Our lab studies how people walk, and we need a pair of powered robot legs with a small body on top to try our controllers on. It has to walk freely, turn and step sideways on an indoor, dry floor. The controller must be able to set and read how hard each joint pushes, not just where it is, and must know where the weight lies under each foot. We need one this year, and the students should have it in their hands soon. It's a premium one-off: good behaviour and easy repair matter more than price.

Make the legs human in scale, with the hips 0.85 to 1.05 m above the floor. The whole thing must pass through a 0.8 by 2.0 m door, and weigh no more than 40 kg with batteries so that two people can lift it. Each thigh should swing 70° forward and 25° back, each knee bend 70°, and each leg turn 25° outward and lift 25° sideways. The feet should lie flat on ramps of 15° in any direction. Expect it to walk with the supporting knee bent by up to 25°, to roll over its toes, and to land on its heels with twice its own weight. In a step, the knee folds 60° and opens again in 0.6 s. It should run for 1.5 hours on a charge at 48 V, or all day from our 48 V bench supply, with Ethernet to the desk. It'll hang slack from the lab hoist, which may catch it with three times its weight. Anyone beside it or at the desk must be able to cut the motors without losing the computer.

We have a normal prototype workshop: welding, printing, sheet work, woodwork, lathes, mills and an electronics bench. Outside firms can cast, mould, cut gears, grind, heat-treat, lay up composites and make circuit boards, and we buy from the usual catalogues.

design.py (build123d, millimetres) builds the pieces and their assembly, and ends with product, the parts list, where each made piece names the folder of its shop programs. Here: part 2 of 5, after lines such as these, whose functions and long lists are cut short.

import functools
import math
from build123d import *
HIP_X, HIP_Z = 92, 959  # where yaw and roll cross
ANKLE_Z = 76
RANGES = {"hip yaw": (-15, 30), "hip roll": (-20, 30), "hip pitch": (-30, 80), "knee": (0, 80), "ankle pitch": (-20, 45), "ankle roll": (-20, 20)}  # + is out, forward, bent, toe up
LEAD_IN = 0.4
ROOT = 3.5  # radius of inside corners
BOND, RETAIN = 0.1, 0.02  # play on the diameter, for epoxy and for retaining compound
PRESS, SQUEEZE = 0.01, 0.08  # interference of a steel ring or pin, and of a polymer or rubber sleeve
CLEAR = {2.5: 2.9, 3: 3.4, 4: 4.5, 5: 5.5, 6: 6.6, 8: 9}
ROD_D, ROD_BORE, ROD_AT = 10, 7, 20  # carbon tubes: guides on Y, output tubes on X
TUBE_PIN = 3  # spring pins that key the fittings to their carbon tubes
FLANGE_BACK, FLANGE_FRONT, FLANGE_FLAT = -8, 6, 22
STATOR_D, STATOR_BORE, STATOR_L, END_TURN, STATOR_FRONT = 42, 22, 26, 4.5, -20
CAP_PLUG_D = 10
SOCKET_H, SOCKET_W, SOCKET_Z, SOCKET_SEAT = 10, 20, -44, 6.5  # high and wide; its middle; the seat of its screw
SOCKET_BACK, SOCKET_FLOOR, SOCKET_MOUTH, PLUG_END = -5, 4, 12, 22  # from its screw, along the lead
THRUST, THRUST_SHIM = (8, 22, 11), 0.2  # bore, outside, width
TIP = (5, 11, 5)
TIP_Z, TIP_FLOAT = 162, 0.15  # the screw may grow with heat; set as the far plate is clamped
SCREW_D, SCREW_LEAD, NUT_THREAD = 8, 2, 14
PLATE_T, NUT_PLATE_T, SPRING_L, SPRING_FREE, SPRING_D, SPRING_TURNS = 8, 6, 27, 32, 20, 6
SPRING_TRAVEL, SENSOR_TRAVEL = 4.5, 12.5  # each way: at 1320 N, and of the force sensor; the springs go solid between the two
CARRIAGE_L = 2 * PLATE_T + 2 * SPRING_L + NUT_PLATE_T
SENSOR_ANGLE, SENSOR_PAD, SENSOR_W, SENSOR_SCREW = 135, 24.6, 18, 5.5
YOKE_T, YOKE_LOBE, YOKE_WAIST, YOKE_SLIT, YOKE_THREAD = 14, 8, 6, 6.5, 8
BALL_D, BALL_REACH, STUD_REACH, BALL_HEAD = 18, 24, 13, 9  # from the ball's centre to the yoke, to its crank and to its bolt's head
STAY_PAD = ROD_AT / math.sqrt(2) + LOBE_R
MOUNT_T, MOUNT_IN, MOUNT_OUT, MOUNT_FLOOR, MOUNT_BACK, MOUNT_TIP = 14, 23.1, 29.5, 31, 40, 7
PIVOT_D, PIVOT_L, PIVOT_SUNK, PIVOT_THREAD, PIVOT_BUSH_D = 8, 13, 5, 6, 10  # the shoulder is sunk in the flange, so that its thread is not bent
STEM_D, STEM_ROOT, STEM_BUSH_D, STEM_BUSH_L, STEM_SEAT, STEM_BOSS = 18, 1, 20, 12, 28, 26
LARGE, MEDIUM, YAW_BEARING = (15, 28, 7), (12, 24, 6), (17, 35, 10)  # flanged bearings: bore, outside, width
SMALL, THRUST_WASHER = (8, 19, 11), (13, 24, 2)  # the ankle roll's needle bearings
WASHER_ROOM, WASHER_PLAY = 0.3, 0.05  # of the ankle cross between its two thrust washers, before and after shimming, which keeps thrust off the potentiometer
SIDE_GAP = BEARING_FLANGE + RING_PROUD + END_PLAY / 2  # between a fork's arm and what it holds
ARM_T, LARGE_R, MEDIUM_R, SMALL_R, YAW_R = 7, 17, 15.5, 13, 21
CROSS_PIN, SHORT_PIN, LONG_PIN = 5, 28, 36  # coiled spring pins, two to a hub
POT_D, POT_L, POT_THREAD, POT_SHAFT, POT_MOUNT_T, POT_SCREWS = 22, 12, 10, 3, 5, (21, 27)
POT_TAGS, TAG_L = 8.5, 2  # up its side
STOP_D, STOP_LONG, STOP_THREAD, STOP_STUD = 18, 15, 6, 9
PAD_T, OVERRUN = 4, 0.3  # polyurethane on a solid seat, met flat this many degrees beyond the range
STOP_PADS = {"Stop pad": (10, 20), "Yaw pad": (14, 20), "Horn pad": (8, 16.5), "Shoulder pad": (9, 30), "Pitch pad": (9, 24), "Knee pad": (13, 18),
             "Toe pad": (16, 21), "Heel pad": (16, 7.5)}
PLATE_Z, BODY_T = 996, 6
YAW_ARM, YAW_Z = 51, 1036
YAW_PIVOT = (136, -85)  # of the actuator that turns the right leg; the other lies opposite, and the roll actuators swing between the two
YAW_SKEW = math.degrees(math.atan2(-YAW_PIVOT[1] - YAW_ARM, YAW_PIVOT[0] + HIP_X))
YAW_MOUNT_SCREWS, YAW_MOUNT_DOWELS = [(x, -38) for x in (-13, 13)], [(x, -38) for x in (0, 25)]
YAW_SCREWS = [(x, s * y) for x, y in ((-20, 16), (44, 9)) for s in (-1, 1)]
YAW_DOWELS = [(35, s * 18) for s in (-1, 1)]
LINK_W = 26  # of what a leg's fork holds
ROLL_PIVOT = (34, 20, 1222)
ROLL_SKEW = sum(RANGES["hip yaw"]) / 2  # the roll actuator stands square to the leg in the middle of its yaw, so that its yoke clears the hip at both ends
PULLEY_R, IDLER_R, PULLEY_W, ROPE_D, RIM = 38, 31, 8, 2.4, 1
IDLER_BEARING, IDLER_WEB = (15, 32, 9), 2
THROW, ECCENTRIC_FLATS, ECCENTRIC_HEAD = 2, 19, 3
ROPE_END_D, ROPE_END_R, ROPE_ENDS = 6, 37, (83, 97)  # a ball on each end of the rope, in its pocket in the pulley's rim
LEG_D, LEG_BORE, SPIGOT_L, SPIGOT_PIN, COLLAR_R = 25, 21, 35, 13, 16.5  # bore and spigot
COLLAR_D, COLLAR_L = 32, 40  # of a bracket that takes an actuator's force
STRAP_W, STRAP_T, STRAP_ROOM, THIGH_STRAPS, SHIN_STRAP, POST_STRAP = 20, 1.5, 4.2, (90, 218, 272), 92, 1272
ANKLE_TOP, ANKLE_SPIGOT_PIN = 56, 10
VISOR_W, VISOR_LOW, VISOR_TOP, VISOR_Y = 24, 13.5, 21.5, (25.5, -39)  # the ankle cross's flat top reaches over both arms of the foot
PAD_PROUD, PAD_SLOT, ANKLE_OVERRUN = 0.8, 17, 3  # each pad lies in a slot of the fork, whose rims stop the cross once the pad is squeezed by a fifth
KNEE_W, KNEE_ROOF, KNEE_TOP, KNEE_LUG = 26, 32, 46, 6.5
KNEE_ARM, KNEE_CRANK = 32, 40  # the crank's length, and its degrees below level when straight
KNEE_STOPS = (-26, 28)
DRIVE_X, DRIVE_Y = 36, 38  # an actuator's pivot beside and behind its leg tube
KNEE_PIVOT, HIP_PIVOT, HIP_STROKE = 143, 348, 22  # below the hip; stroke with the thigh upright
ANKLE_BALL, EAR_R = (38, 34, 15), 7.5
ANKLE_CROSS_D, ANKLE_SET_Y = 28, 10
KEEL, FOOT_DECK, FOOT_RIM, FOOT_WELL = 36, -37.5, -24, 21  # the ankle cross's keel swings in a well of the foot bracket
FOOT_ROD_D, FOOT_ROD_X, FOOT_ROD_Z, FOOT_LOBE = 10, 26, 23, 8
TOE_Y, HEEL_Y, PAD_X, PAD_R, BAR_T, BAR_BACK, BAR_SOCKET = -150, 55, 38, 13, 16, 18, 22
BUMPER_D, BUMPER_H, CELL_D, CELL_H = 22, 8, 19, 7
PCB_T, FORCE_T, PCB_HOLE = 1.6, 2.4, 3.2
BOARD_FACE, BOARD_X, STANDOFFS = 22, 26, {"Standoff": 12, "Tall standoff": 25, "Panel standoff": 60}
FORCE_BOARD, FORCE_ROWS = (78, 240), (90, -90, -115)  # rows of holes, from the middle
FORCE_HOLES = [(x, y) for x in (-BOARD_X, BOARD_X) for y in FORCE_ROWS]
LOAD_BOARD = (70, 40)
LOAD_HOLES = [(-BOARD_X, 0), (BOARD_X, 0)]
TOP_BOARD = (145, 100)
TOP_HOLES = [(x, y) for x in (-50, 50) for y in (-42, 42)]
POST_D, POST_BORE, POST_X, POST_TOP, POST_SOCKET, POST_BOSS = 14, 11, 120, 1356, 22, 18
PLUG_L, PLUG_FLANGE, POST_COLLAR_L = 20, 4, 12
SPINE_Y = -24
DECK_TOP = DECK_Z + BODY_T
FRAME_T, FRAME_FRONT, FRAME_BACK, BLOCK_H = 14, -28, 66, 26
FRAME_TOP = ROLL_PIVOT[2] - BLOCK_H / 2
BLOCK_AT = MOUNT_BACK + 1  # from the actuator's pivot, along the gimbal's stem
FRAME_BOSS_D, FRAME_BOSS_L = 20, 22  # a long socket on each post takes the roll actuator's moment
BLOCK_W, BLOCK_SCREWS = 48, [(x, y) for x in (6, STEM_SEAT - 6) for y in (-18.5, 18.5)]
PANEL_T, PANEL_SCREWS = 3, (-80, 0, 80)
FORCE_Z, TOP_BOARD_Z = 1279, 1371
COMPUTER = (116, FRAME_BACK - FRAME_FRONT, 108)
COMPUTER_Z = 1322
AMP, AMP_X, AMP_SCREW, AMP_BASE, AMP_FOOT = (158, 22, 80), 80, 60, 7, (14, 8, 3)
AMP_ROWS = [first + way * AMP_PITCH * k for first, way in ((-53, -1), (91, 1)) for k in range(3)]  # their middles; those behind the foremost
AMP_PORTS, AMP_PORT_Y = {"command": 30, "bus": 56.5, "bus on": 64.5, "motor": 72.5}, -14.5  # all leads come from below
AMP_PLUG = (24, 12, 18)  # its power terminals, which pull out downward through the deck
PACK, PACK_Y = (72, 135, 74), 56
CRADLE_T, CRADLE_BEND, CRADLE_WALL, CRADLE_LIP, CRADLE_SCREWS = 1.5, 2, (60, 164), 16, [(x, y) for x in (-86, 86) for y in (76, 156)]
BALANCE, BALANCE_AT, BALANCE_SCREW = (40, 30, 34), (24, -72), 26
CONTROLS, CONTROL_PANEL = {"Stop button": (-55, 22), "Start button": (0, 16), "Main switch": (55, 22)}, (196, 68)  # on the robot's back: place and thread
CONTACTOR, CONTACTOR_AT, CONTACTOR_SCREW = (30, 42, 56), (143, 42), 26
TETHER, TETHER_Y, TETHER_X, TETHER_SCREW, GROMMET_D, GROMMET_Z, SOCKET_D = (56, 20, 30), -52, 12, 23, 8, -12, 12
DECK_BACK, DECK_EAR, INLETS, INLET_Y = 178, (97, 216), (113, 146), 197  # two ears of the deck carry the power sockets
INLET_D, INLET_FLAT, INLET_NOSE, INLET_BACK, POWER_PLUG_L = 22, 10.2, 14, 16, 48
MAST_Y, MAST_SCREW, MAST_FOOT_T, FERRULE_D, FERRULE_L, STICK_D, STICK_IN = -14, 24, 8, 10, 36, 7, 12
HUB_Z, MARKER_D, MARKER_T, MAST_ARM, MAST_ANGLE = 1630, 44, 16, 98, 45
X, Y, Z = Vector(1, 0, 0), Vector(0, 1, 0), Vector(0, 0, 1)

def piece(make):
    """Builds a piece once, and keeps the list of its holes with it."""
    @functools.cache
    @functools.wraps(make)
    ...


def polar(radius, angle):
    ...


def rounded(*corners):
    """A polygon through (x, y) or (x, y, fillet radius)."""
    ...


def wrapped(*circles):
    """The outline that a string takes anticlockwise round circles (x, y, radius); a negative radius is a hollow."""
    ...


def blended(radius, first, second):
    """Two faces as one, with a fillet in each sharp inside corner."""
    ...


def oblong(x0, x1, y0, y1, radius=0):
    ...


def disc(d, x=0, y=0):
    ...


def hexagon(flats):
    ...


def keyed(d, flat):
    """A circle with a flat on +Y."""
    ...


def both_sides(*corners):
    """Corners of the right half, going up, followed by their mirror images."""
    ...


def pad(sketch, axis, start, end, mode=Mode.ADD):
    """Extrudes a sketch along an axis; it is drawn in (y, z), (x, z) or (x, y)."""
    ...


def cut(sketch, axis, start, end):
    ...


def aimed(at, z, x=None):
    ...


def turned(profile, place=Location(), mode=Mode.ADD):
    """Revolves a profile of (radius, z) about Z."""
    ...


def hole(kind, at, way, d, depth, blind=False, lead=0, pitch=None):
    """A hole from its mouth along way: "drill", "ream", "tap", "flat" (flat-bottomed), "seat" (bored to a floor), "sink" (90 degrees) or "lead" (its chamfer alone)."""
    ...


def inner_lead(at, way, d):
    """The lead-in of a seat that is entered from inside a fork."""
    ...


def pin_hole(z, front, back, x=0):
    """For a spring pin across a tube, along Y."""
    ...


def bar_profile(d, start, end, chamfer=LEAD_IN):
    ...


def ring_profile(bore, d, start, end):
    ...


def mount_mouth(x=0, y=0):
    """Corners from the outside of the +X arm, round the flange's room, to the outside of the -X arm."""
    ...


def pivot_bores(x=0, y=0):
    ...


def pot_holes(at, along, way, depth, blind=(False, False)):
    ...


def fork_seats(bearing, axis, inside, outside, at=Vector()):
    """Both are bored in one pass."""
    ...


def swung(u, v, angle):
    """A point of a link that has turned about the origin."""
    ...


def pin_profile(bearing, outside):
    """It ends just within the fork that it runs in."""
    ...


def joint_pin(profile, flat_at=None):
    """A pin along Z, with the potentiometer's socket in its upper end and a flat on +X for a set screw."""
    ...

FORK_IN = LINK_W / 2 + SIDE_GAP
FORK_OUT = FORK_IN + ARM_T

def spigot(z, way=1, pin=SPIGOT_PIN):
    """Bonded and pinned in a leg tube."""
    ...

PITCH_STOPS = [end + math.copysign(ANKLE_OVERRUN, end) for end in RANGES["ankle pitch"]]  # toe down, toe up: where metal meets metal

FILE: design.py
PITCH_SEAT, GABLE_Z = VISOR_TOP - PAD_PROUD + PAD_T, 26.5


@piece
def make_ankle_fork():
    """Its roof is a gable, with a stop's pad in a slot along each slope."""
    with BuildPart() as fork:
        pad(rounded(*both_sides((MEDIUM_R, -MEDIUM_R, MEDIUM_R), (MEDIUM_R, ANKLE_TOP))), "X", -FORK_OUT, FORK_OUT)
        cut(oblong(-ANKLE_TOP, ANKLE_TOP, -ANKLE_TOP, GABLE_Z), "X", -FORK_IN, FORK_IN)
        for angle in PITCH_STOPS:
            for seat, half in ((VISOR_TOP, FORK_IN), (PITCH_SEAT, PAD_SLOT / 2)):
                cut(oblong(-ANKLE_TOP, ANKLE_TOP, 0, seat).rotate(Axis.Z, -angle), "X", -half, half)
        spigot(ANKLE_TOP, pin=ANKLE_SPIGOT_PIN)
        fork_seats(MEDIUM, X, FORK_IN, FORK_OUT)
        for s in (-1, 1):
            pot_holes((s * FORK_OUT, 0, 0), Z, -s * X, ARM_T)
    return fork.part


KNEE_IN = KNEE_W / 2 + SIDE_GAP
KNEE_OUT = KNEE_IN + ARM_T
KNEE_BALL = polar(KNEE_ARM, -KNEE_CRANK)
KNEE_PIN = pin_profile(LARGE, KNEE_OUT)
CRANK_BOSS_R = 7
KNEE_BENT = RANGES["knee"][1] + OVERRUN
ANVIL = KNEE_ROOF - PAD_T  # the height of the crank's flat, with the knee bent
KNEE_PAD = STOP_PADS["Knee pad"][1] / 2


@piece
def make_knee_fork():
    front, rear = KNEE_STOPS
    with BuildPart() as fork:
        pad(wrapped((0, 0, LARGE_R), (MEDIUM_R - 1, KNEE_TOP, 0), (1 - MEDIUM_R, KNEE_TOP, 0)), "X", -KNEE_OUT, KNEE_OUT)
        cut(oblong(-KNEE_IN, KNEE_IN, -2 * LARGE_R, KNEE_ROOF), "Y", -LARGE_R, LARGE_R)
        pad(rounded((front - KNEE_LUG, KNEE_ROOF), (rear + KNEE_PAD, KNEE_ROOF), (rear + KNEE_PAD, KNEE_TOP, 6), (front - KNEE_LUG, KNEE_TOP, 1)), "X", -KNEE_LUG, KNEE_LUG)
        spigot(KNEE_TOP)
        fork_seats(LARGE, X, KNEE_IN, KNEE_OUT)
        for s in (-1, 1):
            pot_holes((s * KNEE_OUT, 0, 0), Z, -s * X, ARM_T)
        hole("tap", (0, front, KNEE_TOP), -Z, STOP_THREAD, KNEE_TOP - KNEE_ROOF)
    return fork.part


@piece
def make_knee_pin():
    with BuildPart() as pin:
        joint_pin(KNEE_PIN, 0)
    return pin.part


KNEE_HUB_R, KNEE_RELIEF, KNEE_RELIEF_R = 13, 8.5, 16
BOSS_X = DRIVE_X - STUD_REACH


def shin_head(s):
    """Its crank boss points inboard, toward -s. A flat lug in front and a flat on the crank meet the two stops."""
    lug, r, shoulder, nose = KNEE_ROOF - STOP_LONG - 0.15, KNEE_HUB_R, -KNEE_TOP, KNEE_STOPS[0] - STOP_D / 2
    anvil = swung(KNEE_STOPS[1] + KNEE_PAD, ANVIL - 2, -KNEE_BENT)
    pad(wrapped((0, 0, r), (-r, lug - 2, 2), (nose + 1, lug - 2, 2), (nose + 1, 11, 2), (-r - ROOT, 3, -ROOT), (-r, shoulder, 0), (r, shoulder, 0),
                (r + 5, -39, -5), (*anvil, 2), (*swung(KNEE_STOPS[1] - KNEE_PAD, ANVIL - 4, -KNEE_BENT), 4)), "X", -KNEE_W / 2, KNEE_W / 2)
    pad(disc(2 * CRANK_BOSS_R, *KNEE_BALL), "X", *sorted((-s * KNEE_W / 2, -s * BOSS_X)))
    cut(disc(2 * KNEE_RELIEF_R, *swung(DRIVE_Y, ANVIL, -KNEE_BENT)), "X", *sorted((s * KNEE_RELIEF, s * KNEE_W)))  # passes the hip pitch motor at full bend
    spigot(shoulder, -1)
    hole("ream", (-s * KNEE_W / 2, 0, 0), s * X, LARGE[0], KNEE_W, lead=LEAD_IN)
    hole("tap", (-s * BOSS_X, *KNEE_BALL), s * X, 6, 10, blind=True)
    hole("tap", (0, -r, 0), Y, 4, r - LARGE[0] / 2 + 0.5)


@piece
def make_left_shin_head():
    with BuildPart() as head:
        shin_head(1)
    return head.part


@piece
def make_right_shin_head():
    with BuildPart() as head:
        shin_head(-1)
    return head.part


def tube_bore(thickness):
    hole("seat", (0, 0, thickness / 2), -Z, LEG_D + BOND, thickness, lead=LEAD_IN)


def long_collar():
    pad(disc(COLLAR_D), "Z", -COLLAR_L / 2, COLLAR_L / 2)
    tube_bore(COLLAR_L)


BOARD_BAR = both_sides((BOARD_X + 4.5, -BOARD_FACE, 1), (BOARD_X + 4.5, 7 - BOARD_FACE, 1), (COLLAR_R, 7 - BOARD_FACE, ROOT))  # in front of a leg tube


def standoff_holes():
    for s in (-1, 1):
        hole("tap", (s * BOARD_X, -BOARD_FACE, 0), Y, 3, 7)


IDLER_Y = DRIVE_Y - IDLER_R
IDLER_BOSS = DRIVE_X - IDLER_BEARING[2] / 2 - ECCENTRIC_HEAD


@piece
def make_thigh_bracket():
    """A fork for one actuator and a boss for the idler; turned over, it serves the other actuator."""
    t = MOUNT_T / 2
    with BuildPart() as bracket:
        fork = [(COLLAR_R, -4, ROOT), (DRIVE_X + 11, -4, 8), (DRIVE_X + MOUNT_OUT, DRIVE_Y - 19, 8), *mount_mouth(DRIVE_X, DRIVE_Y), (DRIVE_X - MOUNT_OUT, COLLAR_R, ROOT)]
        boss = [(-IDLER_BOSS, COLLAR_R), (-IDLER_BOSS, 0), (-COLLAR_R, 0, ROOT)]
        pad(rounded(*BOARD_BAR[:3], *fork, *boss, *BOARD_BAR[3:]), "Z", -t, t)
        standoff_holes()
        long_collar()
        pin_hole(0, -BOARD_FACE, COLLAR_R)
        pivot_bores(DRIVE_X, DRIVE_Y)
        hole("tap", (-IDLER_BOSS, IDLER_Y + THROW, 0), X, 8, 12, blind=True)
    return bracket.part


STAY_T, STAY_WALL = 10, 6
STAY_OUT = Vector(*polar(1, -45))
STAY_AT = Vector(DRIVE_X, DRIVE_Y) + STAY_OUT * STAY_PAD


@piece
def make_thigh_stay():
    """It steadies the far plate of the hip pitch actuator."""
    along = Z.cross(STAY_OUT)
    corner = lambda out, side, r: (*tuple(STAY_AT + STAY_OUT * out + along * side)[:2], r)
    with BuildPart() as stay:
        arm = rounded((0, -2), corner(STAY_WALL, -27, 6), corner(STAY_WALL, 6, 2), corner(0, 6, 1), corner(0, -7, 1), corner(1, -20, ROOT), (0, 7))
        pad(blended(ROOT, arm, disc(2 * COLLAR_R)), "Z", -STAY_T / 2, STAY_T / 2)
        tube_bore(STAY_T)
        pin_hole(0, -COLLAR_R, COLLAR_R)
        hole("drill", STAY_AT + STAY_OUT * STAY_WALL, -STAY_OUT, CLEAR[4], STAY_WALL)
    return stay.part


@piece
def make_board_clamp():
    with BuildPart() as clamp:
        pad(rounded(*both_sides(*BOARD_BAR[:3], (COLLAR_R, COLLAR_R, COLLAR_R))), "Z", -STAY_T / 2, STAY_T / 2)
        standoff_holes()
        tube_bore(STAY_T)
        pin_hole(0, -BOARD_FACE, COLLAR_R)
    return clamp.part


STEM_Y, SHIN_PIN = DRIVE_Y - MOUNT_BACK - 1, (COLLAR_L + STEM_BOSS) / 4


@piece
def make_shin_bracket():
    front, t = STEM_Y - STEM_SEAT, STEM_BOSS / 2
    with BuildPart() as bracket:
        pad(rounded(*both_sides((DRIVE_X + t, -t, t), (DRIVE_X + t, t, t))), "Y", front, STEM_Y)
        pad(blended(ROOT, oblong(-DRIVE_X, DRIVE_X, front, STEM_Y), disc(COLLAR_D)), "Z", -t, t)
        long_collar()
        pin_hole(SHIN_PIN, -COLLAR_D / 2, COLLAR_D / 2)
        for s in (-1, 1):
            hole("ream", (s * DRIVE_X, STEM_Y, 0), -Y, STEM_BUSH_D, STEM_SEAT, lead=LEAD_IN)
    return bracket.part


# ================================================================ ankle and foot
FOOT_IN = (ANKLE_CROSS_D + WASHER_ROOM) / 2 + THRUST_WASHER[2]
FOOT_ARM_T = SMALL[2] + 0.5
FOOT_OUT = FOOT_IN + FOOT_ARM_T
ANKLE_CROSS_H = 22
ANKLE_PITCH_PIN, ANKLE_ROLL_PIN = pin_profile(MEDIUM, FORK_OUT), pin_profile(SMALL, FOOT_OUT)
KEEL_SLOPE = math.radians(RANGES["ankle roll"][1] + OVERRUN)


@piece
def make_ankle_cross():
    """At either end of the roll, one flank of its keel lies flat on a pad; at either end of the pitch, its visor does."""
    face, w, top = FOOT_WELL - PAD_T, LINK_W / 2, ANKLE_CROSS_H / 2
    tip, knuckle = (face - KEEL * math.sin(KEEL_SLOPE)) / math.cos(KEEL_SLOPE), (face - w * math.cos(KEEL_SLOPE)) / math.sin(KEEL_SLOPE)
    with BuildPart() as cross:
        pad(rounded(*both_sides((tip, -KEEL, 1), (w, -knuckle, 3), (w, top, 3), (VISOR_W / 2, VISOR_LOW, 6.5), (VISOR_W / 2, VISOR_TOP, 0.5))), "Y", -ANKLE_CROSS_D / 2, ANKLE_CROSS_D / 2)
        pad(rounded(*both_sides((VISOR_W / 2, VISOR_LOW, 0.5), (VISOR_W / 2, VISOR_TOP, 0.5))), "Y", VISOR_Y[1], VISOR_Y[0])
        hole("ream", (-w, 0, 0), X, MEDIUM[0], LINK_W, lead=LEAD_IN)
        hole("ream", (0, -ANKLE_CROSS_D / 2, 0), Y, SMALL[0], ANKLE_CROSS_D, lead=LEAD_IN)
        hole("flat", (0, ANKLE_SET_Y, -KEEL), Z, 5, KEEL - top)
        hole("tap", (0, ANKLE_SET_Y, -top), Z, 4, top - SMALL[0] / 2 + 0.6)
    return cross.part


@piece
def make_ankle_pitch_pin():
    """The roll pin passes through it, and so keys it to the cross."""
    with BuildPart() as pin:
        joint_pin(ANKLE_PITCH_PIN)
        hole("ream", (-MEDIUM[0] / 2, 0, 0), X, SMALL[0], MEDIUM[0])
    return pin.part


@piece
def make_ankle_roll_pin():
    with BuildPart() as pin:
        joint_pin(ANKLE_ROLL_PIN, -ANKLE_SET_Y)
    return pin.part


EAR_FRONT, EAR_BACK, EAR_TOP = ANKLE_BALL[1] - EAR_R, ANKLE_BALL[1] + EAR_R, ANKLE_BALL[2] + EAR_R


@piece
def make_foot_bracket():
    """The heel's ear is a haunched T on a solid web, which runs down to the rods."""
    rod_z, (ball_x, ball_y, ball_z) = FOOT_ROD_Z - ANKLE_Z, ANKLE_BALL
    inner, outer, low, boss, web = FOOT_ROD_X - FOOT_LOBE, FOOT_ROD_X + FOOT_LOBE, rod_z - FOOT_LOBE, ball_x - STUD_REACH, rod_z + 5
    base = [(14, web, 6), (inner, low, 3), (outer, low, 7), (outer, rod_z + 7, 4), (FOOT_WELL + 7, FOOT_RIM, 2), (SMALL_R, FOOT_RIM, 6), (SMALL_R, SMALL_R, SMALL_R)]
    with BuildPart() as bracket:
        pad(rounded(*both_sides((SMALL_R - 3, web), (SMALL_R, FOOT_RIM), (SMALL_R, -8, 12), (boss, ball_z - EAR_R, 3), (boss, EAR_TOP))), "Y", EAR_FRONT, EAR_BACK)
        pad(rounded((EAR_FRONT, web - 12), (EAR_BACK, -12, 20), (EAR_BACK, EAR_TOP, EAR_R), (EAR_FRONT, EAR_TOP, EAR_R)), "X", -boss, boss, Mode.INTERSECT)
        pad(rounded(*both_sides(*base)), "Y", -FOOT_OUT, EAR_FRONT)
        cut(oblong(-FOOT_IN, FOOT_IN, FOOT_RIM, SMALL_R + 1), "X", -FOOT_WELL, FOOT_WELL)
        cut(oblong(-FOOT_WELL, FOOT_WELL, -FOOT_IN, FOOT_IN, 6.05), "Z", FOOT_DECK, FOOT_RIM)
        for s in (-1, 1):
            cut(disc(24, s * 23.5, -11), "Y", -FOOT_OUT, 0)  # clears the fork at full roll with the toe up
        hole("seat", (0, -FOOT_OUT, 0), Y, SMALL[1] - PRESS, FOOT_OUT + FOOT_IN + SMALL[2])
        hole("drill", (0, EAR_BACK, 0), -Y, 12, EAR_BACK - FOOT_IN)
        inner_lead((0, -FOOT_IN, 0), -Y, SMALL[1] - PRESS)
        pot_holes((0, -FOOT_OUT, 0), -Z, Y, FOOT_ARM_T)
        hole("drill", (0, ANKLE_SET_Y, web), Z, 8, FOOT_DECK - web)  # for the set screw's key
        for s in (-1, 1):
            hole("drill", (s * FOOT_ROD_X, -FOOT_OUT, rod_z), Y, FOOT_ROD_D + BOND, FOOT_OUT + EAR_FRONT, lead=LEAD_IN)
            hole("tap", (s * boss, ball_y, ball_z), -s * X, 6, 10, blind=True)
    return bracket.part


BAR_Z = BUMPER_H + CELL_H


@piece
def make_foot_bar():
    """Toe and heel; its back, toward +Y, takes the rods."""
    with BuildPart() as bar:
        pad(wrapped((PAD_X, 0, PAD_R), (FOOT_ROD_X + 4, BAR_BACK - 10, 10), (-FOOT_ROD_X - 4, BAR_BACK - 10, 10), (-PAD_X, 0, PAD_R), (-12, -26, -20), (12, -26, -20)), "Z", 0, BAR_T)
        for s in (-1, 1):
            hole("tap", (s * PAD_X, 0, 0), Z, 4, 7, blind=True)
            hole("flat", (s * FOOT_ROD_X, BAR_BACK, FOOT_ROD_Z - BAR_Z), -Y, FOOT_ROD_D + BOND, BAR_SOCKET, lead=LEAD_IN)
    return bar.part


# ================================================================ torso
def opposite(points):
    """The points, and the same turned half round the body's axis."""
    return [*points, *[(-x, -y, *more) for x, y, *more in points]]


YAW_MOUNT = Location((*YAW_PIVOT, YAW_Z)) * aimed((0, 0, 0), (*polar(1, 180 - YAW_SKEW), 0), -Z)


ROLL_WINDOW = [(30, -50, 8), (59, -50, 8), (68, -29, 8), (65, -10, 8), (65, 14, 8), (62, 42, 8), (30, 42, 8)]  # the roll actuator's way, over all of yaw and roll
PULLEY_WINDOW = [(0, 0, 18.5), (22, -8, 10), (20, 14, 10)]  # round the yaw bearing, and the drive pulley's way at full roll


@piece
def make_body_plate():
    outline = opposite([(96, -70, 14), (116, YAW_PIVOT[1] - 16, 10), (160, YAW_PIVOT[1] - 16, 12), (160, 10, 12), (140, 70, 16)])
    with BuildPart() as plate:
        pad(rounded(*outline), "Z", 0, BODY_T)
        for s in (-1, 1):
            side = lambda corners: [(s * x, y, r) for x, y, r in corners][::s]
            cut(rounded(*side(ROLL_WINDOW)), "Z", 0, BODY_T)
            cut(wrapped(*side([(HIP_X + x, y, r) for x, y, r in PULLEY_WINDOW])), "Z", 0, BODY_T)
            cut(disc(13, s * YAW_PIVOT[0], s * YAW_PIVOT[1]), "Z", 0, BODY_T)
            hole("drill", (s * TETHER_SCREW, TETHER_Y, BODY_T), -Z, CLEAR[4], BODY_T)
        cut(oblong(-18, 18, -6, 40, 8), "Z", 0, BODY_T)
        mount = lambda holes: [tuple((YAW_MOUNT * Location((0, y, z))).position)[:2] for z, y in holes]
        for x, y in opposite([(HIP_X + x, y) for x, y in YAW_DOWELS] + mount(YAW_MOUNT_DOWELS)):
            hole("ream", (x, y, BODY_T), -Z, CROSS_PIN, BODY_T)
        for x, y in opposite([(HIP_X + x, y) for x, y in YAW_SCREWS] + mount(YAW_MOUNT_SCREWS)):
            hole("tap", (x, y, BODY_T), -Z, 5, BODY_T)
        hole("drill", (0, SPINE_Y, BODY_T), -Z, CLEAR[8], BODY_T)
    return plate.part


def amp_place(s, y):
    """An amplifier's origin is the middle of its back's lower edge. The rear ones have their terminals outboard, clear of the batteries."""
    return Location((s * AMP_X, y, DECK_TOP), (0, 0, 180 * (y > 0 and s < 0))) * Location((0, AMP[1] / 2, 0))


AMP_SCREWS = [(s * AMP_SCREW, AMP_FOOT[1] / 2 + 0.5) for s in (-1, 1)]


@piece
def make_deck():
    window = both_sides((12, -13, 4), (22, -26, 4), (76, -26, 8), (76, 54, 8))
    with BuildPart() as deck:
        pad(rounded(*both_sides((162, -134, 8), (162, -31, 4), (136, -31, 6), (136, 4, 6), (162, 4, 4), (162, DECK_EAR[1], 12), (DECK_EAR[0], DECK_EAR[1], 12), (DECK_EAR[0], DECK_BACK, 4))), "Z", 0, BODY_T)
        cut(rounded(*window), "Z", 0, BODY_T)
        for s in (-1, 1):
            cut(disc(POST_D + 0.3, s * POST_X), "Z", 0, BODY_T)
            cut(oblong(*sorted((s * 92, s * 123)), 22, 64, 8), "Z", 0, BODY_T)  # for cables
            for x in INLETS:
                cut(keyed(INLET_D + 0.3, INLET_FLAT + 0.15).moved(Location((s * x, INLET_Y))), "Z", 0, BODY_T)
            for y in AMP_ROWS:
                seat = Location((0, 0, -DECK_TOP)) * amp_place(s, y)
                for start, end in ((-70, -6), (16, 78)):  # for air, and for the plugs
                    cut(oblong(start, end, -AMP[1], -AMP_BASE, 2).moved(seat), "Z", 0, BODY_T)
                for at in AMP_SCREWS:
                    hole("tap", (seat * Location(at)).position, Z, 3, BODY_T)
            hole("tap", (BALANCE_AT[0] + s * BALANCE_SCREW, BALANCE_AT[1], 0), Z, 3, BODY_T)
            hole("tap", (CONTACTOR_AT[0], CONTACTOR_AT[1] + s * CONTACTOR_SCREW, 0), Z, 4, BODY_T)
        hole("drill", (0, SPINE_Y, 0), Z, CLEAR[8], BODY_T)
        for x, y in CRADLE_SCREWS:
            hole("tap", (x, y, 0), Z, 4, BODY_T)
    return deck.part


def block_place(s):
    """A roll block's place in plan."""
    return Location((s * ROLL_PIVOT[0], ROLL_PIVOT[1], 0), (0, 0, 90 - s * (90 - ROLL_SKEW))) * Location((BLOCK_AT, 0, 0))


@piece
def make_roll_frame():
    side, skew = ROLL_PIVOT[0] + BLOCK_AT + STEM_SEAT, math.radians(ROLL_SKEW)
    window = [(ROLL_PIVOT[0] + BLOCK_AT / math.cos(skew) - (y - ROLL_PIVOT[1]) * math.tan(skew), y, 8) for y in (FRAME_FRONT + 11, FRAME_BACK - 11)]
    with BuildPart() as frame:
        pad(rounded(*both_sides((side - 6, FRAME_FRONT, 6), (POST_X + 11, -9, 9), (POST_X + 11, 10, 9), (side, 20, 5), (side, FRAME_BACK, 8))), "Z", -FRAME_T, 0)
        cut(rounded(*both_sides(*window)), "Z", -FRAME_T, 0)
        for s in (-1, 1):
            pad(disc(FRAME_BOSS_D, s * POST_X), "Z", -FRAME_T - FRAME_BOSS_L, -FRAME_T)
            hole("drill", (s * POST_X, 0, -FRAME_T - FRAME_BOSS_L), Z, POST_D + BOND, FRAME_T + FRAME_BOSS_L, lead=LEAD_IN)
            pin_hole(COLLAR_PIN - FRAME_T, -FRAME_BOSS_D / 2, FRAME_BOSS_D / 2, s * POST_X)
            for at in BLOCK_SCREWS:
                hole("tap", (block_place(s) * Location(at)).position, -Z, 5, FRAME_T)
        for x in PANEL_SCREWS:
            hole("tap", (x, FRAME_FRONT, -FRAME_T / 2), Y, 4, 7, blind=True)
            hole("tap", (x, FRAME_BACK, -FRAME_T / 2), -Y, 4, 7, blind=True)
    return frame.part


PLUG = [((POST_BORE - BOND) / 2 - LEAD_IN, -PLUG_L), ((POST_BORE - BOND) / 2, LEAD_IN - PLUG_L), ((POST_BORE - BOND) / 2, 0), (8, 0), (8, PLUG_FLANGE)]


@piece
def make_post_plug():
    with BuildPart() as plug:
        turned([(0, -PLUG_L), *PLUG, (0, PLUG_FLANGE)])
        hole("tap", (0, 0, PLUG_FLANGE), -Z, 8, PLUG_L + PLUG_FLANGE)
    return plug.part


COLLAR_PIN = -7.5
POST_COLLAR = [(9 - LEAD_IN, -POST_COLLAR_L), (9, LEAD_IN - POST_COLLAR_L), (9, -3), (13, -3), (13, 0)]


@piece
def make_post_collar():
    with BuildPart() as collar:
        turned([(0, -POST_COLLAR_L), *POST_COLLAR, (0, 0)])
        hole("drill", (0, 0, -POST_COLLAR_L), Z, POST_D + BOND, POST_COLLAR_L, lead=LEAD_IN)
        pin_hole(COLLAR_PIN, -9, 9)
    return collar.part


TORSO_BOARD_HOLES = [(y, FORCE_Z + x) for x, y in FORCE_HOLES if y != FORCE_ROWS[2]]


@piece
def make_panel():
    """Front and back of the upper body, drawn flat: Y is the height above the floor."""
    low, w = FRAME_TOP - FRAME_T, COMPUTER[0] / 2
    with BuildPart() as panel:
        pad(rounded(*both_sides((98, low, 4), (98, FORCE_Z + 34, 4), (w, FORCE_Z + 34, 4), (w, COMPUTER_Z + COMPUTER[2], 2))), "Z", 0, PANEL_T)
        for s in (-1, 1):
            cut(oblong(*sorted((s * 8, s * 76)), FRAME_TOP + 8, FORCE_Z + 16, 8), "Z", 0, PANEL_T)
        for x in PANEL_SCREWS:
            cut(disc(CLEAR[4], x, low + FRAME_T / 2), "Z", 0, PANEL_T)
        for x, y in TOP_HOLES:
            cut(disc(CLEAR[3], x, TOP_BOARD_Z + y), "Z", 0, PANEL_T)
        for x, y in TORSO_BOARD_HOLES:
            hole("tap", (x, y, PANEL_T), -Z, 3, PANEL_T)
    return panel.part


CONTROL_HOLES = [(y, x) for x, y in FORCE_HOLES if y != FORCE_ROWS[2]]


@piece
def make_control_panel():
    """It stands off the rear force board, where a palm reaches it"""
    w, h = CONTROL_PANEL
    with BuildPart() as panel:
        pad(oblong(-w / 2, w / 2, -h / 2, h / 2, 6), "Z", 0, PANEL_T)
        for x, d in CONTROLS.values():
            cut(disc(d + 0.3, x), "Z", 0, PANEL_T)
        for x, y in CONTROL_HOLES:
            cut(disc(CLEAR[3], x, y), "Z", 0, PANEL_T)
    return panel.part


def folded(path, t, bend):
    """The section of a strip t thick, lying to the left of a path of square corners."""
    points, inner, outer = [Vector(*p) for p in path], [], []
    left = [Z.cross((b - a).normalized()) for a, b in zip(points, points[1:])]
    for k, p in enumerate(points):
        before, after = left[max(k - 1, 0)], left[min(k, len(left) - 1)]
        turn = round(before.cross(after).Z)
        q = p + (before + after if turn else before) * t
        outer.append((p.X, p.Y, bend + t * (turn > 0) if turn else 0))
        inner.append((q.X, q.Y, bend + t * (turn < 0) if turn else 0))
    return rounded(*outer, *inner[::-1])


CRADLE_X = PACK[0] + 0.3 + CRADLE_T
CRADLE_Y = (PACK_Y - 0.3 - CRADLE_T, PACK_Y + PACK[1] + 0.3 + CRADLE_T)
CRADLE_FLANGE, CRADLE_TONGUE, KEYHOLE, KEYHOLE_EYE, KEYHOLE_L = 94, 50, 4.5, 8.5, 10


@piece
def make_battery_cradle():
    """With its screws slack it hangs in its keyholes until it is pulled back. The deck's underside is z = 0"""
    low, t = -PACK[2] - CRADLE_T, CRADLE_T
    with BuildPart() as cradle:
        pad(folded([(-CRADLE_FLANGE, -t), (-CRADLE_X, -t), (-CRADLE_X, low), (CRADLE_X, low), (CRADLE_X, -t), (CRADLE_FLANGE, -t)], t, CRADLE_BEND), "Y", *CRADLE_WALL)
        pad(folded([(CRADLE_Y[0], low + CRADLE_LIP), (CRADLE_Y[0], low), (CRADLE_Y[1], low), (CRADLE_Y[1], low + CRADLE_LIP)], t, CRADLE_BEND), "X", -CRADLE_TONGUE, CRADLE_TONGUE)
        for x, y in CRADLE_SCREWS:
            cut(wrapped((x, y, KEYHOLE / 2), (x, y - KEYHOLE_L, KEYHOLE / 2)), "Z", -t, 0)
            cut(disc(KEYHOLE_EYE, x, y - KEYHOLE_L), "Z", -t, 0)
    return cradle.part


@piece
def make_tether_block():
    w, d, h = TETHER
    with BuildPart() as block:
        pad(rounded(*both_sides((w / 2 - 6, -h, 3), (w / 2 - 6, -14, 2.5), (w / 2, -14, 2), (w / 2, 0))), "Y", -d / 2, d / 2)
        for s in (-1, 1):
            hole("tap", (s * TETHER_X, 0, -h), Z, SOCKET_D, 12, blind=True, pitch=1)
            hole("drill", (s * TETHER_X, -d / 2, GROMMET_Z), Y, GROMMET_D, d)
            hole("tap", (s * TETHER_SCREW, 0, 0), -Z, 4, 8, blind=True)
    return block.part


@piece
def make_mast_foot():
    with BuildPart() as foot:
        pad(oblong(-MAST_SCREW - 7, MAST_SCREW + 7, -11, 11, 4), "Z", 0, MAST_FOOT_T)
        hole("drill", (0, 0, MAST_FOOT_T), -Z, FERRULE_D + BOND, MAST_FOOT_T, lead=LEAD_IN)
        for s in (-1, 1):
            hole("drill", (s * MAST_SCREW, 0, MAST_FOOT_T), -Z, CLEAR[4], MAST_FOOT_T)
    return foot.part


FERRULE = bar_profile(FERRULE_D, 0, FERRULE_L)
FERRULE_SOCKET = 22


@piece
def make_mast_ferrule():
    with BuildPart() as ferrule:
        turned(FERRULE)
        hole("flat", (0, 0, FERRULE_L), -Z, STICK_D + BOND, FERRULE_SOCKET)
    return ferrule.part


MAST_ROD_Z = COMPUTER_Z + COMPUTER[2] + FERRULE_L - FERRULE_SOCKET
MAST_ROD_L = HUB_Z - MARKER_D / 2 + STICK_IN - MAST_ROD_Z
MAST_ARM_L = MAST_ARM - MARKER_D + 2 * STICK_IN


@piece
def make_mast_rod():
    with BuildPart() as rod:
        pad(disc(STICK_D), "Z", 0, MAST_ROD_L)
    return rod.part


@piece
def make_mast_arm():
    with BuildPart() as arm:
        pad(disc(STICK_D), "Z", 0, MAST_ARM_L)
    return arm.part


MARKER = bar_profile(MARKER_D, -MARKER_T / 2, MARKER_T / 2, 1.5)
MAST_HUB = [*MARKER[:4], (13, MARKER_T / 2 + 12), (0, MARKER_T / 2 + 12)]


def stick_socket(angle):
    out = Vector(*polar(1, angle))
    hole("flat", out * MARKER_D / 2, -out, STICK_D + BOND, STICK_IN)


@piece
def make_mast_hub():
    with BuildPart() as hub:
        turned(MAST_HUB)
        for angle in (-90, 90 - MAST_ANGLE, 90 + MAST_ANGLE):
            stick_socket(angle)
    return hub.part


@piece
def make_marker():
    with BuildPart() as marker:
        turned(MARKER)
        hole("drill", (0, 0, MARKER_T / 2), -Z, STICK_D, MARKER_T)
        stick_socket(-90)
    return marker.part

# ================================================================ circuit boards, bare; most of their parts are through-hole
def bare_board(size, holes, thickness=PCB_T):
    pad(oblong(-size[0] / 2, size[0] / 2, -size[1] / 2, size[1] / 2), "Z", 0, thickness)
    for x, y in holes:
        cut(disc(PCB_HOLE, x, y), "Z", 0, thickness)


@piece
def make_force_board():
    with BuildPart() as board:
        bare_board(FORCE_BOARD, FORCE_HOLES, FORCE_T)
    return board.part


@piece
def make_load_cell_board():
    with BuildPart() as board:
        bare_board(LOAD_BOARD, LOAD_HOLES)
    return board.part


@piece
def make_breakout_board():
    with BuildPart() as board:
        bare_board(TOP_BOARD, TOP_HOLES)
    return board.part


@piece
def make_supply_board():
    with BuildPart() as board:
        bare_board(TOP_BOARD, TOP_HOLES)
    return board.part


@piece
def make_distribution_board():
    with BuildPart() as board:
        bare_board(TOP_BOARD, TOP_HOLES)
    return board.part


# ================================================================ bought parts
CAP_HEADS = {2.5: (4.5, 2), 3: (5.5, 2.5), 4: (7, 3), 5: (8.5, 4), 6: (10, 5), 8: (13, 6)}  # across, key
BUTTON_HEADS = {2.5: (4.7, 1.5), 3: (5.7, 2), 4: (7.6, 2.5), 5: (9.5, 3), 6: (10.5, 4), 8: (14, 5)}


def shank(d, length, start=0):
    return [(0, -length), (d * 0.38, -length), (d / 2, d * 0.12 - length), (d / 2, start)]


@piece
def make_screw(standard, d, length):
    with BuildPart() as screw:
        if standard == "ISO4762":
            (across, key), top = CAP_HEADS[d], d
            turned([*shank(d, length), (across / 2, 0), (across / 2, 0.9 * d), (across * 0.45, d), (0, d)])
        elif standard == "ISO7380":
            (across, key), top = BUTTON_HEADS[d], 0.55 * d
            turned([*shank(d, length), (across / 2, 0), (across / 2, 0.15 * top), (across * 0.4, 0.62 * top), (across * 0.22, top), (0, top)])
        else:
            key, top = d / 2, 0
            turned([*shank(d, length), (0, 0)])
        cut(hexagon(key), "Z", top - 0.4 * d, top)
    return screw.part


@piece
def make_nut(d, flats, height):
    with BuildPart() as nut:
        pad(hexagon(flats), "Z", 0, height)
        cut(disc(d), "Z", 0, height)
    return nut.part


@piece
def make_ring(bore, d, length):
    """Washers and shims."""
    with BuildPart() as ring:
        turned(ring_profile(bore, d, 0, length))
    return ring.part


@piece
def make_tube(bore, d, length, *pins):
    """A carbon tube; the holes for its pins run along Y."""
    with BuildPart() as tube:
        turned(ring_profile(bore, d, 0, length))
        for z in pins:
            pin_hole(z, -d, d)
    return tube.part


PLATE_PINS = (PLATE_T / 2, CARRIAGE_L - PLATE_T / 2)


@piece
def make_output_tube(length):
    with BuildPart() as tube:
        turned(ring_profile(ROD_BORE, ROD_D, 0, length))
        for z in PLATE_PINS:
            hole("drill", (-ROD_D, 0, z), X, TUBE_PIN, 2 * ROD_D)
        pin_hole(length - YOKE_T / 2, -ROD_D, ROD_D)
    return tube.part


@piece
def make_bushing(bore, d, length):
    with BuildPart() as bushing:
        turned([(bore / 2, 0), *bar_profile(d, 0, length, 0.3)[1:-1], (bore / 2, length)])
    return bushing.part


@piece
def make_rod(d, length):
    with BuildPart() as rod:
        turned(bar_profile(d, 0, length))
    return rod.part


@piece
def make_flanged_bushing(bore, d, flange, length, mouth=0.3):
    with BuildPart() as bushing:
        turned([(bore / 2, mouth - 1), (bore / 2 + mouth, -1), (flange / 2, -1), (flange / 2, 0), (d / 2, 0), *bar_profile(d, 0, length - 1, 0.3)[3:-1], (bore / 2, length - 1)])
    return bushing.part


PIVOT_STUD = 5.5


@piece
def make_pivot_screw():
    top = PIVOT_L + 3.5
    with BuildPart() as screw:
        turned([*shank(PIVOT_THREAD, PIVOT_STUD), (PIVOT_D / 2, 0), (PIVOT_D / 2, PIVOT_L), (6, PIVOT_L), (6, top - 0.5), (5.5, top), (0, top)])
        cut(hexagon(4), "Z", top - 3, top)
    return screw.part


def race(size):
    return (size[0] + 0.32 * (size[1] - size[0])) / 2


def raceway(size, flange, play=0):
    """The groove that the balls run in, going up."""
    r, middle, half = race(size) + play, size[2] / 2 - flange, size[2] / 5 - play
    return [(r, middle - half), (r - 0.5, middle - half), (r - 0.5, middle + half), (r, middle + half)]


@piece
def make_inner_ring(size, flange, proud):
    low, high = -flange - proud, size[2] - flange + proud
    with BuildPart() as ring:
        turned([(size[0] / 2, low), (race(size), low), *raceway(size, flange), (race(size), high), (size[0] / 2, high)])
    return ring.part


@piece
def make_outer_ring(size, flange):
    r, low, high, ball = size[1] / 2, -flange, size[2] - flange, race(size) + 0.05
    lip = [(r + flange, low), (r + flange, 0), (r, 0)] if flange else [(r, low)]
    rim = r - 0.16 * (size[1] - size[0])
    with BuildPart() as ring:
        turned([(ball, low + 0.3), (rim, low + 0.3), (rim, low), *lip, (r, high - 0.3), (r - 0.3, high), (rim, high), (rim, high - 0.3), (ball, high - 0.3), *raceway(size, flange, 0.05)[::-1]])
    return ring.part


@piece
def make_stator():
    """Laminations, end turns, and the Hall sensors' ring behind them."""
    back, r, bore = STATOR_FRONT - STATOR_L, STATOR_D / 2, STATOR_BORE / 2
    with BuildPart() as stator:
        turned([(bore, STATOR_FRONT), (bore + 1, STATOR_FRONT), (bore + 1, STATOR_FRONT + END_TURN, 2), (r - 2, STATOR_FRONT + END_TURN, 2), (r - 2, STATOR_FRONT), (r, STATOR_FRONT),
                (r, back), (r - 2, back), (r - 2, back - END_TURN - 1.6), (bore + 1, back - END_TURN - 1.6), (bore + 1, back), (bore, back)])
    return stator.part


ROTOR_SEAT, LOCKNUT_Z = 6, FLANGE_BACK + 1


@piece
def make_rotor():
    back, r = STATOR_FRONT - STATOR_L - 1, STATOR_BORE / 2 - 0.4
    with BuildPart() as rotor:
        turned([((ROTOR_SEAT + 0.04) / 2, LOCKNUT_Z - 6), (5, LOCKNUT_Z - 6), (5, STATOR_FRONT + 1), (r, STATOR_FRONT + 1), (r, back), ((ROTOR_SEAT + 0.04) / 2, back)])
    return rotor.part


@piece
def make_ball_screw():
    r, collar, back, tip = SCREW_D / 2, LOCKNUT_Z + THRUST[2], STATOR_FRONT - STATOR_L - 1, TIP_Z + TIP[2] + 1
    with BuildPart() as screw:
        turned([(0, back), (ROTOR_SEAT / 2, back), (ROTOR_SEAT / 2, LOCKNUT_Z - 6), (r, LOCKNUT_Z - 6), (r, collar), (5.5, collar), (5.5, collar + 4), (r, collar + 4),
                (r, TIP_Z - TIP_FLOAT), (TIP[0] / 2, TIP_Z - TIP_FLOAT), (TIP[0] / 2, tip - LEAD_IN), (TIP[0] / 2 - LEAD_IN, tip), (0, tip)])
    return screw.part


@piece
def make_ball_nut():
    with BuildPart() as nut:
        turned([(SCREW_D / 2 + 0.05, -18), (8.5, -18), (8.5, 0), (NUT_THREAD / 2, 0), (NUT_THREAD / 2, NUT_PLATE_T), (SCREW_D / 2 + 0.05, NUT_PLATE_T)])
    return nut.part


@piece
def make_die_spring():
    """Flat wire, with closed and ground ends."""
    wire, inner, outer = 2.4, ROD_D / 2 + 0.5, SPRING_D / 2 - 0.3
    pitch = (SPRING_L - wire) / SPRING_TURNS
    section = oblong(inner, outer, -wire / 2, wire / 2).moved(Location((0, 0, wire / 2)) * Plane.XZ.location)
    with BuildPart() as spring:
        sweep(section, Edge.make_helix(pitch, SPRING_L - wire, (inner + outer) / 2, (0, 0, wire / 2)), is_frenet=True)
        for z in (0, SPRING_L - 1):
            turned(ring_profile(2 * inner - 0.2, 2 * outer + 0.2, z, z + 1))
    return spring.part


@piece
def make_motor_socket():
    """It lies on x = 0 with its mouth toward +Y, and covers the leads' hole whichever way it faces. The end of the can's flat clocks it."""
    w = SOCKET_W / 2
    with BuildPart() as socket:
        pad(oblong(SOCKET_BACK, SOCKET_MOUTH, -w, w, 1), "X", 0, SOCKET_H)
        cut(oblong(1.2, SOCKET_H - 1.2, 1.2 - w, w - 1.2), "Y", SOCKET_FLOOR, SOCKET_MOUTH)
        cut(disc(CLEAR[3]), "X", 0, SOCKET_SEAT)
        cut(disc(6), "X", SOCKET_SEAT, SOCKET_H)
    return socket.part


@piece
def make_motor_plug():
    """Mated, in its socket's coordinates, with its latch on one narrow side."""
    w = SOCKET_W / 2
    with BuildPart() as plug:
        pad(oblong(1.25, SOCKET_H - 1.25, 1.25 - w, w - 1.25), "Y", SOCKET_FLOOR + 0.5, SOCKET_MOUTH)
        pad(oblong(0, SOCKET_H, -w, w, 1.5), "Y", SOCKET_MOUTH, PLUG_END)
        pad(oblong(2.5, SOCKET_H - 2.5, -w - 1.5, -w), "Y", SOCKET_MOUTH - 4, PLUG_END - 3)
    return plug.part


@piece
def make_cap_plug():
    with BuildPart() as plug:
        turned([(0, -4), (CAP_PLUG_D / 2 - 0.4, -4), ((CAP_PLUG_D + SQUEEZE) / 2, -3.5), ((CAP_PLUG_D + SQUEEZE) / 2, 0), (6.5, 0), (6.5, 1, 0.6), (0, 1)])
    return plug.part


SENSOR_BODY = SENSOR_TRAVEL + 11


@piece
def make_force_sensor():
    """A linear potentiometer. Z is the actuator's axis, X points away from it."""
    middle = CARRIAGE_L / 2
    with BuildPart() as sensor:
        pad(oblong(-SENSOR_W / 2, SENSOR_W / 2, 0, CARRIAGE_L, 2), "X", 0, 1.5)
        pad(oblong(-7.5, 7.5, middle - SENSOR_BODY, middle + SENSOR_BODY), "X", 1.5, 7)
        cut(oblong(-2.6, 2.6, middle - SENSOR_TRAVEL - 2.5, middle + SENSOR_TRAVEL + 2.5), "X", 0, 4)
        for y in (-SENSOR_SCREW, SENSOR_SCREW):
            for z, way in ((PLATE_T / 2, 1), (CARRIAGE_L - PLATE_T / 2, -1)):
                cut(wrapped((y, z - way, CLEAR[2.5] / 2), (y, z + 5 * way, CLEAR[2.5] / 2)), "X", 0, 1.5)
    return sensor.part


@piece
def make_wiper():
    with BuildPart() as wiper:
        pad(oblong(-2.5, 2.5, CARRIAGE_L / 2 - 2.5, CARRIAGE_L / 2 + 2.5), "X", 0.3, 3.9)
        pad(disc(3, 0, CARRIAGE_L / 2), "X", STAY_PAD - SENSOR_PAD - 4.5, 0.3)
    return wiper.part


ROD_END_D, ROD_END_W, ROD_END_L = 24, 7, BALL_REACH + YOKE_T - 1


@piece
def make_rod_end():
    """The eye's axis is X; its shank runs to -Z."""
    with BuildPart() as eye:
        pad(disc(ROD_END_D), "X", -ROD_END_W / 2, ROD_END_W / 2)
        turned(shank(YOKE_THREAD, ROD_END_L, -ROD_END_D / 2 - 2) + [(ROD_END_W / 2 - 0.2, 1 - ROD_END_D / 2), (0, 1 - ROD_END_D / 2)])
        Sphere(BALL_D / 2 + 0.05, rotation=(0, 90, 0), mode=Mode.SUBTRACT)
    return eye.part


@piece
def make_rod_end_ball():
    """Necked on both sides, so that the eye tilts far."""
    with BuildPart() as ball:
        Sphere(BALL_D / 2)
        turned([(0, -STUD_REACH), (5.5, -STUD_REACH), (5.5, 2 - STUD_REACH), (4.2, -BALL_HEAD), (4.2, BALL_HEAD), (0, BALL_HEAD)])
        cut(disc(6.05), "Z", -STUD_REACH, BALL_HEAD)
    return ball.part


@piece
def make_pot_case():
    """It stands on z = 0 with its threaded bush below, and its three tags on its side, toward +X."""
    with BuildPart() as case:
        turned([(POT_SHAFT / 2 + 0.05, 0.5 - POT_MOUNT_T), (POT_THREAD / 2, 0.5 - POT_MOUNT_T), (POT_THREAD / 2, 0), (POT_D / 2, 0), (POT_D / 2, POT_L, 1), (0, POT_L), (0, 6), (POT_SHAFT / 2 + 0.05, 6)])
        for angle in (-22, 0, 22):
            turned(bar_profile(1.6, POT_D / 2 - 1, POT_D / 2 + TAG_L, 0.2), aimed((0, 0, POT_TAGS), (*polar(1, angle), 0)))
    return case.part


@piece
def make_stop(d, length, screw, stud):
    with BuildPart() as stop:
        turned([*shank(screw, stud), (d / 2, 0), (d / 2, length, 1), (0, length)])
        cut(hexagon(screw / 2 + 0.5), "Z", length - 3, length)
    return stop.part


@piece
def make_stop_pad(w, length):
    with BuildPart() as stop:
        pad(oblong(-w / 2, w / 2, -length / 2, length / 2, 1), "Z", 0, PAD_T)
    return stop.part


@piece
def make_standoff(length):
    with BuildPart() as standoff:
        pad(hexagon(5.5), "Z", 0, length)
        turned([*shank(3, 6), (0, 0)])
        cut(disc(3), "Z", length - 6, length)
    return standoff.part


IDLER_AT, ANCHOR_L = (IDLER_Y, -KNEE_PIVOT), 7


@piece
def make_rope():
    """In the thigh's frame, at x = 0."""
    path = wrapped((0, 0, PULLEY_R), (*IDLER_AT, IDLER_R)).moved(Plane.YZ.location).outer_wire()
    start = path.edges()[0]
    with BuildPart() as rope:
        sweep(Face(Wire.make_circle(ROPE_D / 2 - 0.02, Plane(start @ 0, z_dir=start % 0))), path)
    return rope.part


@piece
def make_rope_anchor():
    """A hollow bolt that turns on the rope between two swaged sleeves; the rope's end and one sleeve go through the yoke's thread ahead of it."""
    with BuildPart() as anchor:
        pad(hexagon(10), "Z", 0, 4)
        turned([*shank(YOKE_THREAD, ANCHOR_L), (0, 0)])
        pad(disc(ROPE_END_D), "Z", -YOKE_T, 12)
        cut(disc(ROPE_D), "Z", -YOKE_T, 12)
    return anchor.part


@piece
def make_rope_end():
    """Z points out of the pulley."""
    with BuildPart() as ball:
        Sphere(ROPE_END_D / 2)
        cut(disc(ROPE_D + 0.3, 0, PULLEY_R - ROPE_END_R), "Y", -ROPE_END_D, ROPE_END_D)
    return ball.part


LEG_BUNDLE = [polar(LEG_D / 2 + STRAP_ROOM, 29 * k - 90) for k in range(-2, 3)]  # where cables lie on a leg tube, and on a post
POST_BUNDLE = [polar(POST_D / 2 + STRAP_ROOM, angle) for angle in (-22, 22)]


@piece
def make_strap(d, *cables):
    """Round a tube and the cables that lie on it."""
    outline = lambda more: wrapped((0, 0, d / 2 + more), *[(x, y, STRAP_ROOM + more) for x, y in cables])
    with BuildPart() as strap:
        pad(outline(STRAP_T), "Z", -STRAP_W / 2, STRAP_W / 2)
        cut(outline(0), "Z", -STRAP_W / 2, STRAP_W / 2)
    return strap.part


@piece
def make_load_cell():
    """A button cell with a stud above and a tapped hole below."""
    with BuildPart() as cell:
        turned([(2, 0), (6, 0), (6, 1), (CELL_D / 2, 1), (CELL_D / 2, CELL_H), (2, CELL_H), (2, CELL_H + 5.5), (1.5, CELL_H + 6), (0, CELL_H + 6), (0, 6), (2, 6)])
    return cell.part


@piece
def make_bumper():
    with BuildPart() as bumper:
        turned([(0, 0), (BUMPER_D / 2 - 1, 0, 3), (BUMPER_D / 2, BUMPER_H, 1), (2, BUMPER_H), (2, BUMPER_H + 4.5), (1.5, BUMPER_H + 5), (0, BUMPER_H + 5)])
    return bumper.part


@piece
def make_lifting_eye():
    """DIN 580 M8."""
    with BuildPart() as eye:
        turned([*shank(8, 13), (10, 0), (10, 2), (7, 6), (0, 6)])
        with Locations((0, 0, 18)):
            Torus(14, 4, rotation=(90, 0, 0))
    return eye.part


def amplifier_plug(more=0):
    x, y, (w, d, _) = AMP_PORTS["bus on"], AMP_PORT_Y, AMP_PLUG
    return oblong(x - w / 2 - more * 2, x + w / 2 + more * 2, y - d / 2 - more, y + d / 2 + more, 1)


@piece
def make_amplifier_plug():
    """It is wired on the bench; its terminal screws lie under the deck."""
    with BuildPart() as plug:
        pad(amplifier_plug(), "Z", -AMP_PLUG[2], 0)
        pad(amplifier_plug(-1.05), "Z", 0, 7.5)
        for k in range(-2, 3):
            cut(disc(3, AMP_PORTS["bus on"] + 4.6 * k, 5 - AMP_PLUG[2]), "Y", AMP_PORT_Y - AMP_PLUG[1] / 2, AMP_PORT_Y - AMP_PLUG[1] / 2 + 2)
    return plug.part


@piece
def make_amplifier_case():
    """Its back is at y = 0, and it is open toward -Y."""
    w, d, h = AMP[0] / 2, AMP[1], AMP[2]
    with BuildPart() as case:
        pad(oblong(-w, w, -d, 0), "Z", 0, h)
        cut(oblong(2 - w, w - 2, -d, -2.5), "Z", 5, h - 2)
        cut(oblong(2 - w, w - 2, -d, -AMP_BASE), "Z", 0, 5)
        pad(oblong(-w, 14 - w, -d, 1.5 - d), "Z", 0, h)
        pad(oblong(w - 27, w - 3, -d, -AMP_BASE), "Z", 0, 17)  # the power terminals' keyed socket
        cut(amplifier_plug(-1), "Z", 0, 8)
        pad(oblong(AMP_PORTS["command"] - 12, AMP_PORTS["command"] + 12, AMP_PORT_Y - 4, -AMP_BASE), "Z", 0, 7)  # the command's keyed socket
        for k in range(5):
            cut(disc(4, 5 - w, 16 + 11 * k), "Y", -d, 1.5 - d)
        for x, y in AMP_SCREWS:
            pad(oblong(x - AMP_FOOT[0] / 2, x + AMP_FOOT[0] / 2, 0, AMP_FOOT[1]), "Z", 0, AMP_FOOT[2])
            cut(disc(CLEAR[3], x, y), "Z", 0, AMP_FOOT[2])
    return case.part


@piece
def make_amplifier_card():
    w, h, face = AMP[0] / 2, AMP[2], -AMP_BASE - PCB_T
    with BuildPart() as card:
        pad(rounded((2 - w, 2), (17, 2), (17, 8), (w - 28, 8), (w - 28, 18), (w - 2, 18), (w - 2, h - 2), (2 - w, h - 2)), "Y", face, -AMP_BASE)
        for x in (-60, -37, -14):
            pad(oblong(x - 3, x + 3, 44, 60), "Y", face - 11, face)
        for x, z, d in ((26, 64, 16), (-48, 52, 9), (-26, 52, 9), (0, 52, 9), (22, 22, 7)):
            pad(disc(d, x, z), "Y", face - 12, face)
        for z in (12, 22, 32):
            pad(oblong(-46, -12, z, z + 6), "Y", face - 4, face)
        for k in range(5):
            pad(oblong(50, 70, 24 + 10 * k, 30 + 10 * k), "Y", face - 6, face)
    return card.part


@piece
def make_computer():
    w, d, h = COMPUTER
    with BuildPart() as computer:
        pad(oblong(-w / 2, w / 2, FRAME_FRONT, FRAME_BACK), "Z", 0, h)
        for s in (-1, 1):
            for k in range(5):  # card slots
                cut(oblong(FRAME_FRONT + 14 + 14 * k, FRAME_FRONT + 24 + 14 * k, 18, h - 18), "X", *sorted((s * w / 2, s * (w / 2 - 4))))
            hole("tap", (s * MAST_SCREW, MAST_Y, h), -Z, 4, 8)
        for x, z in TOP_HOLES:
            hole("tap", (x, FRAME_FRONT, TOP_BOARD_Z + z - COMPUTER_Z), Y, 3, 6)
            hole("tap", (x, FRAME_BACK, TOP_BOARD_Z + z - COMPUTER_Z), -Y, 3, 6)
    return computer.part
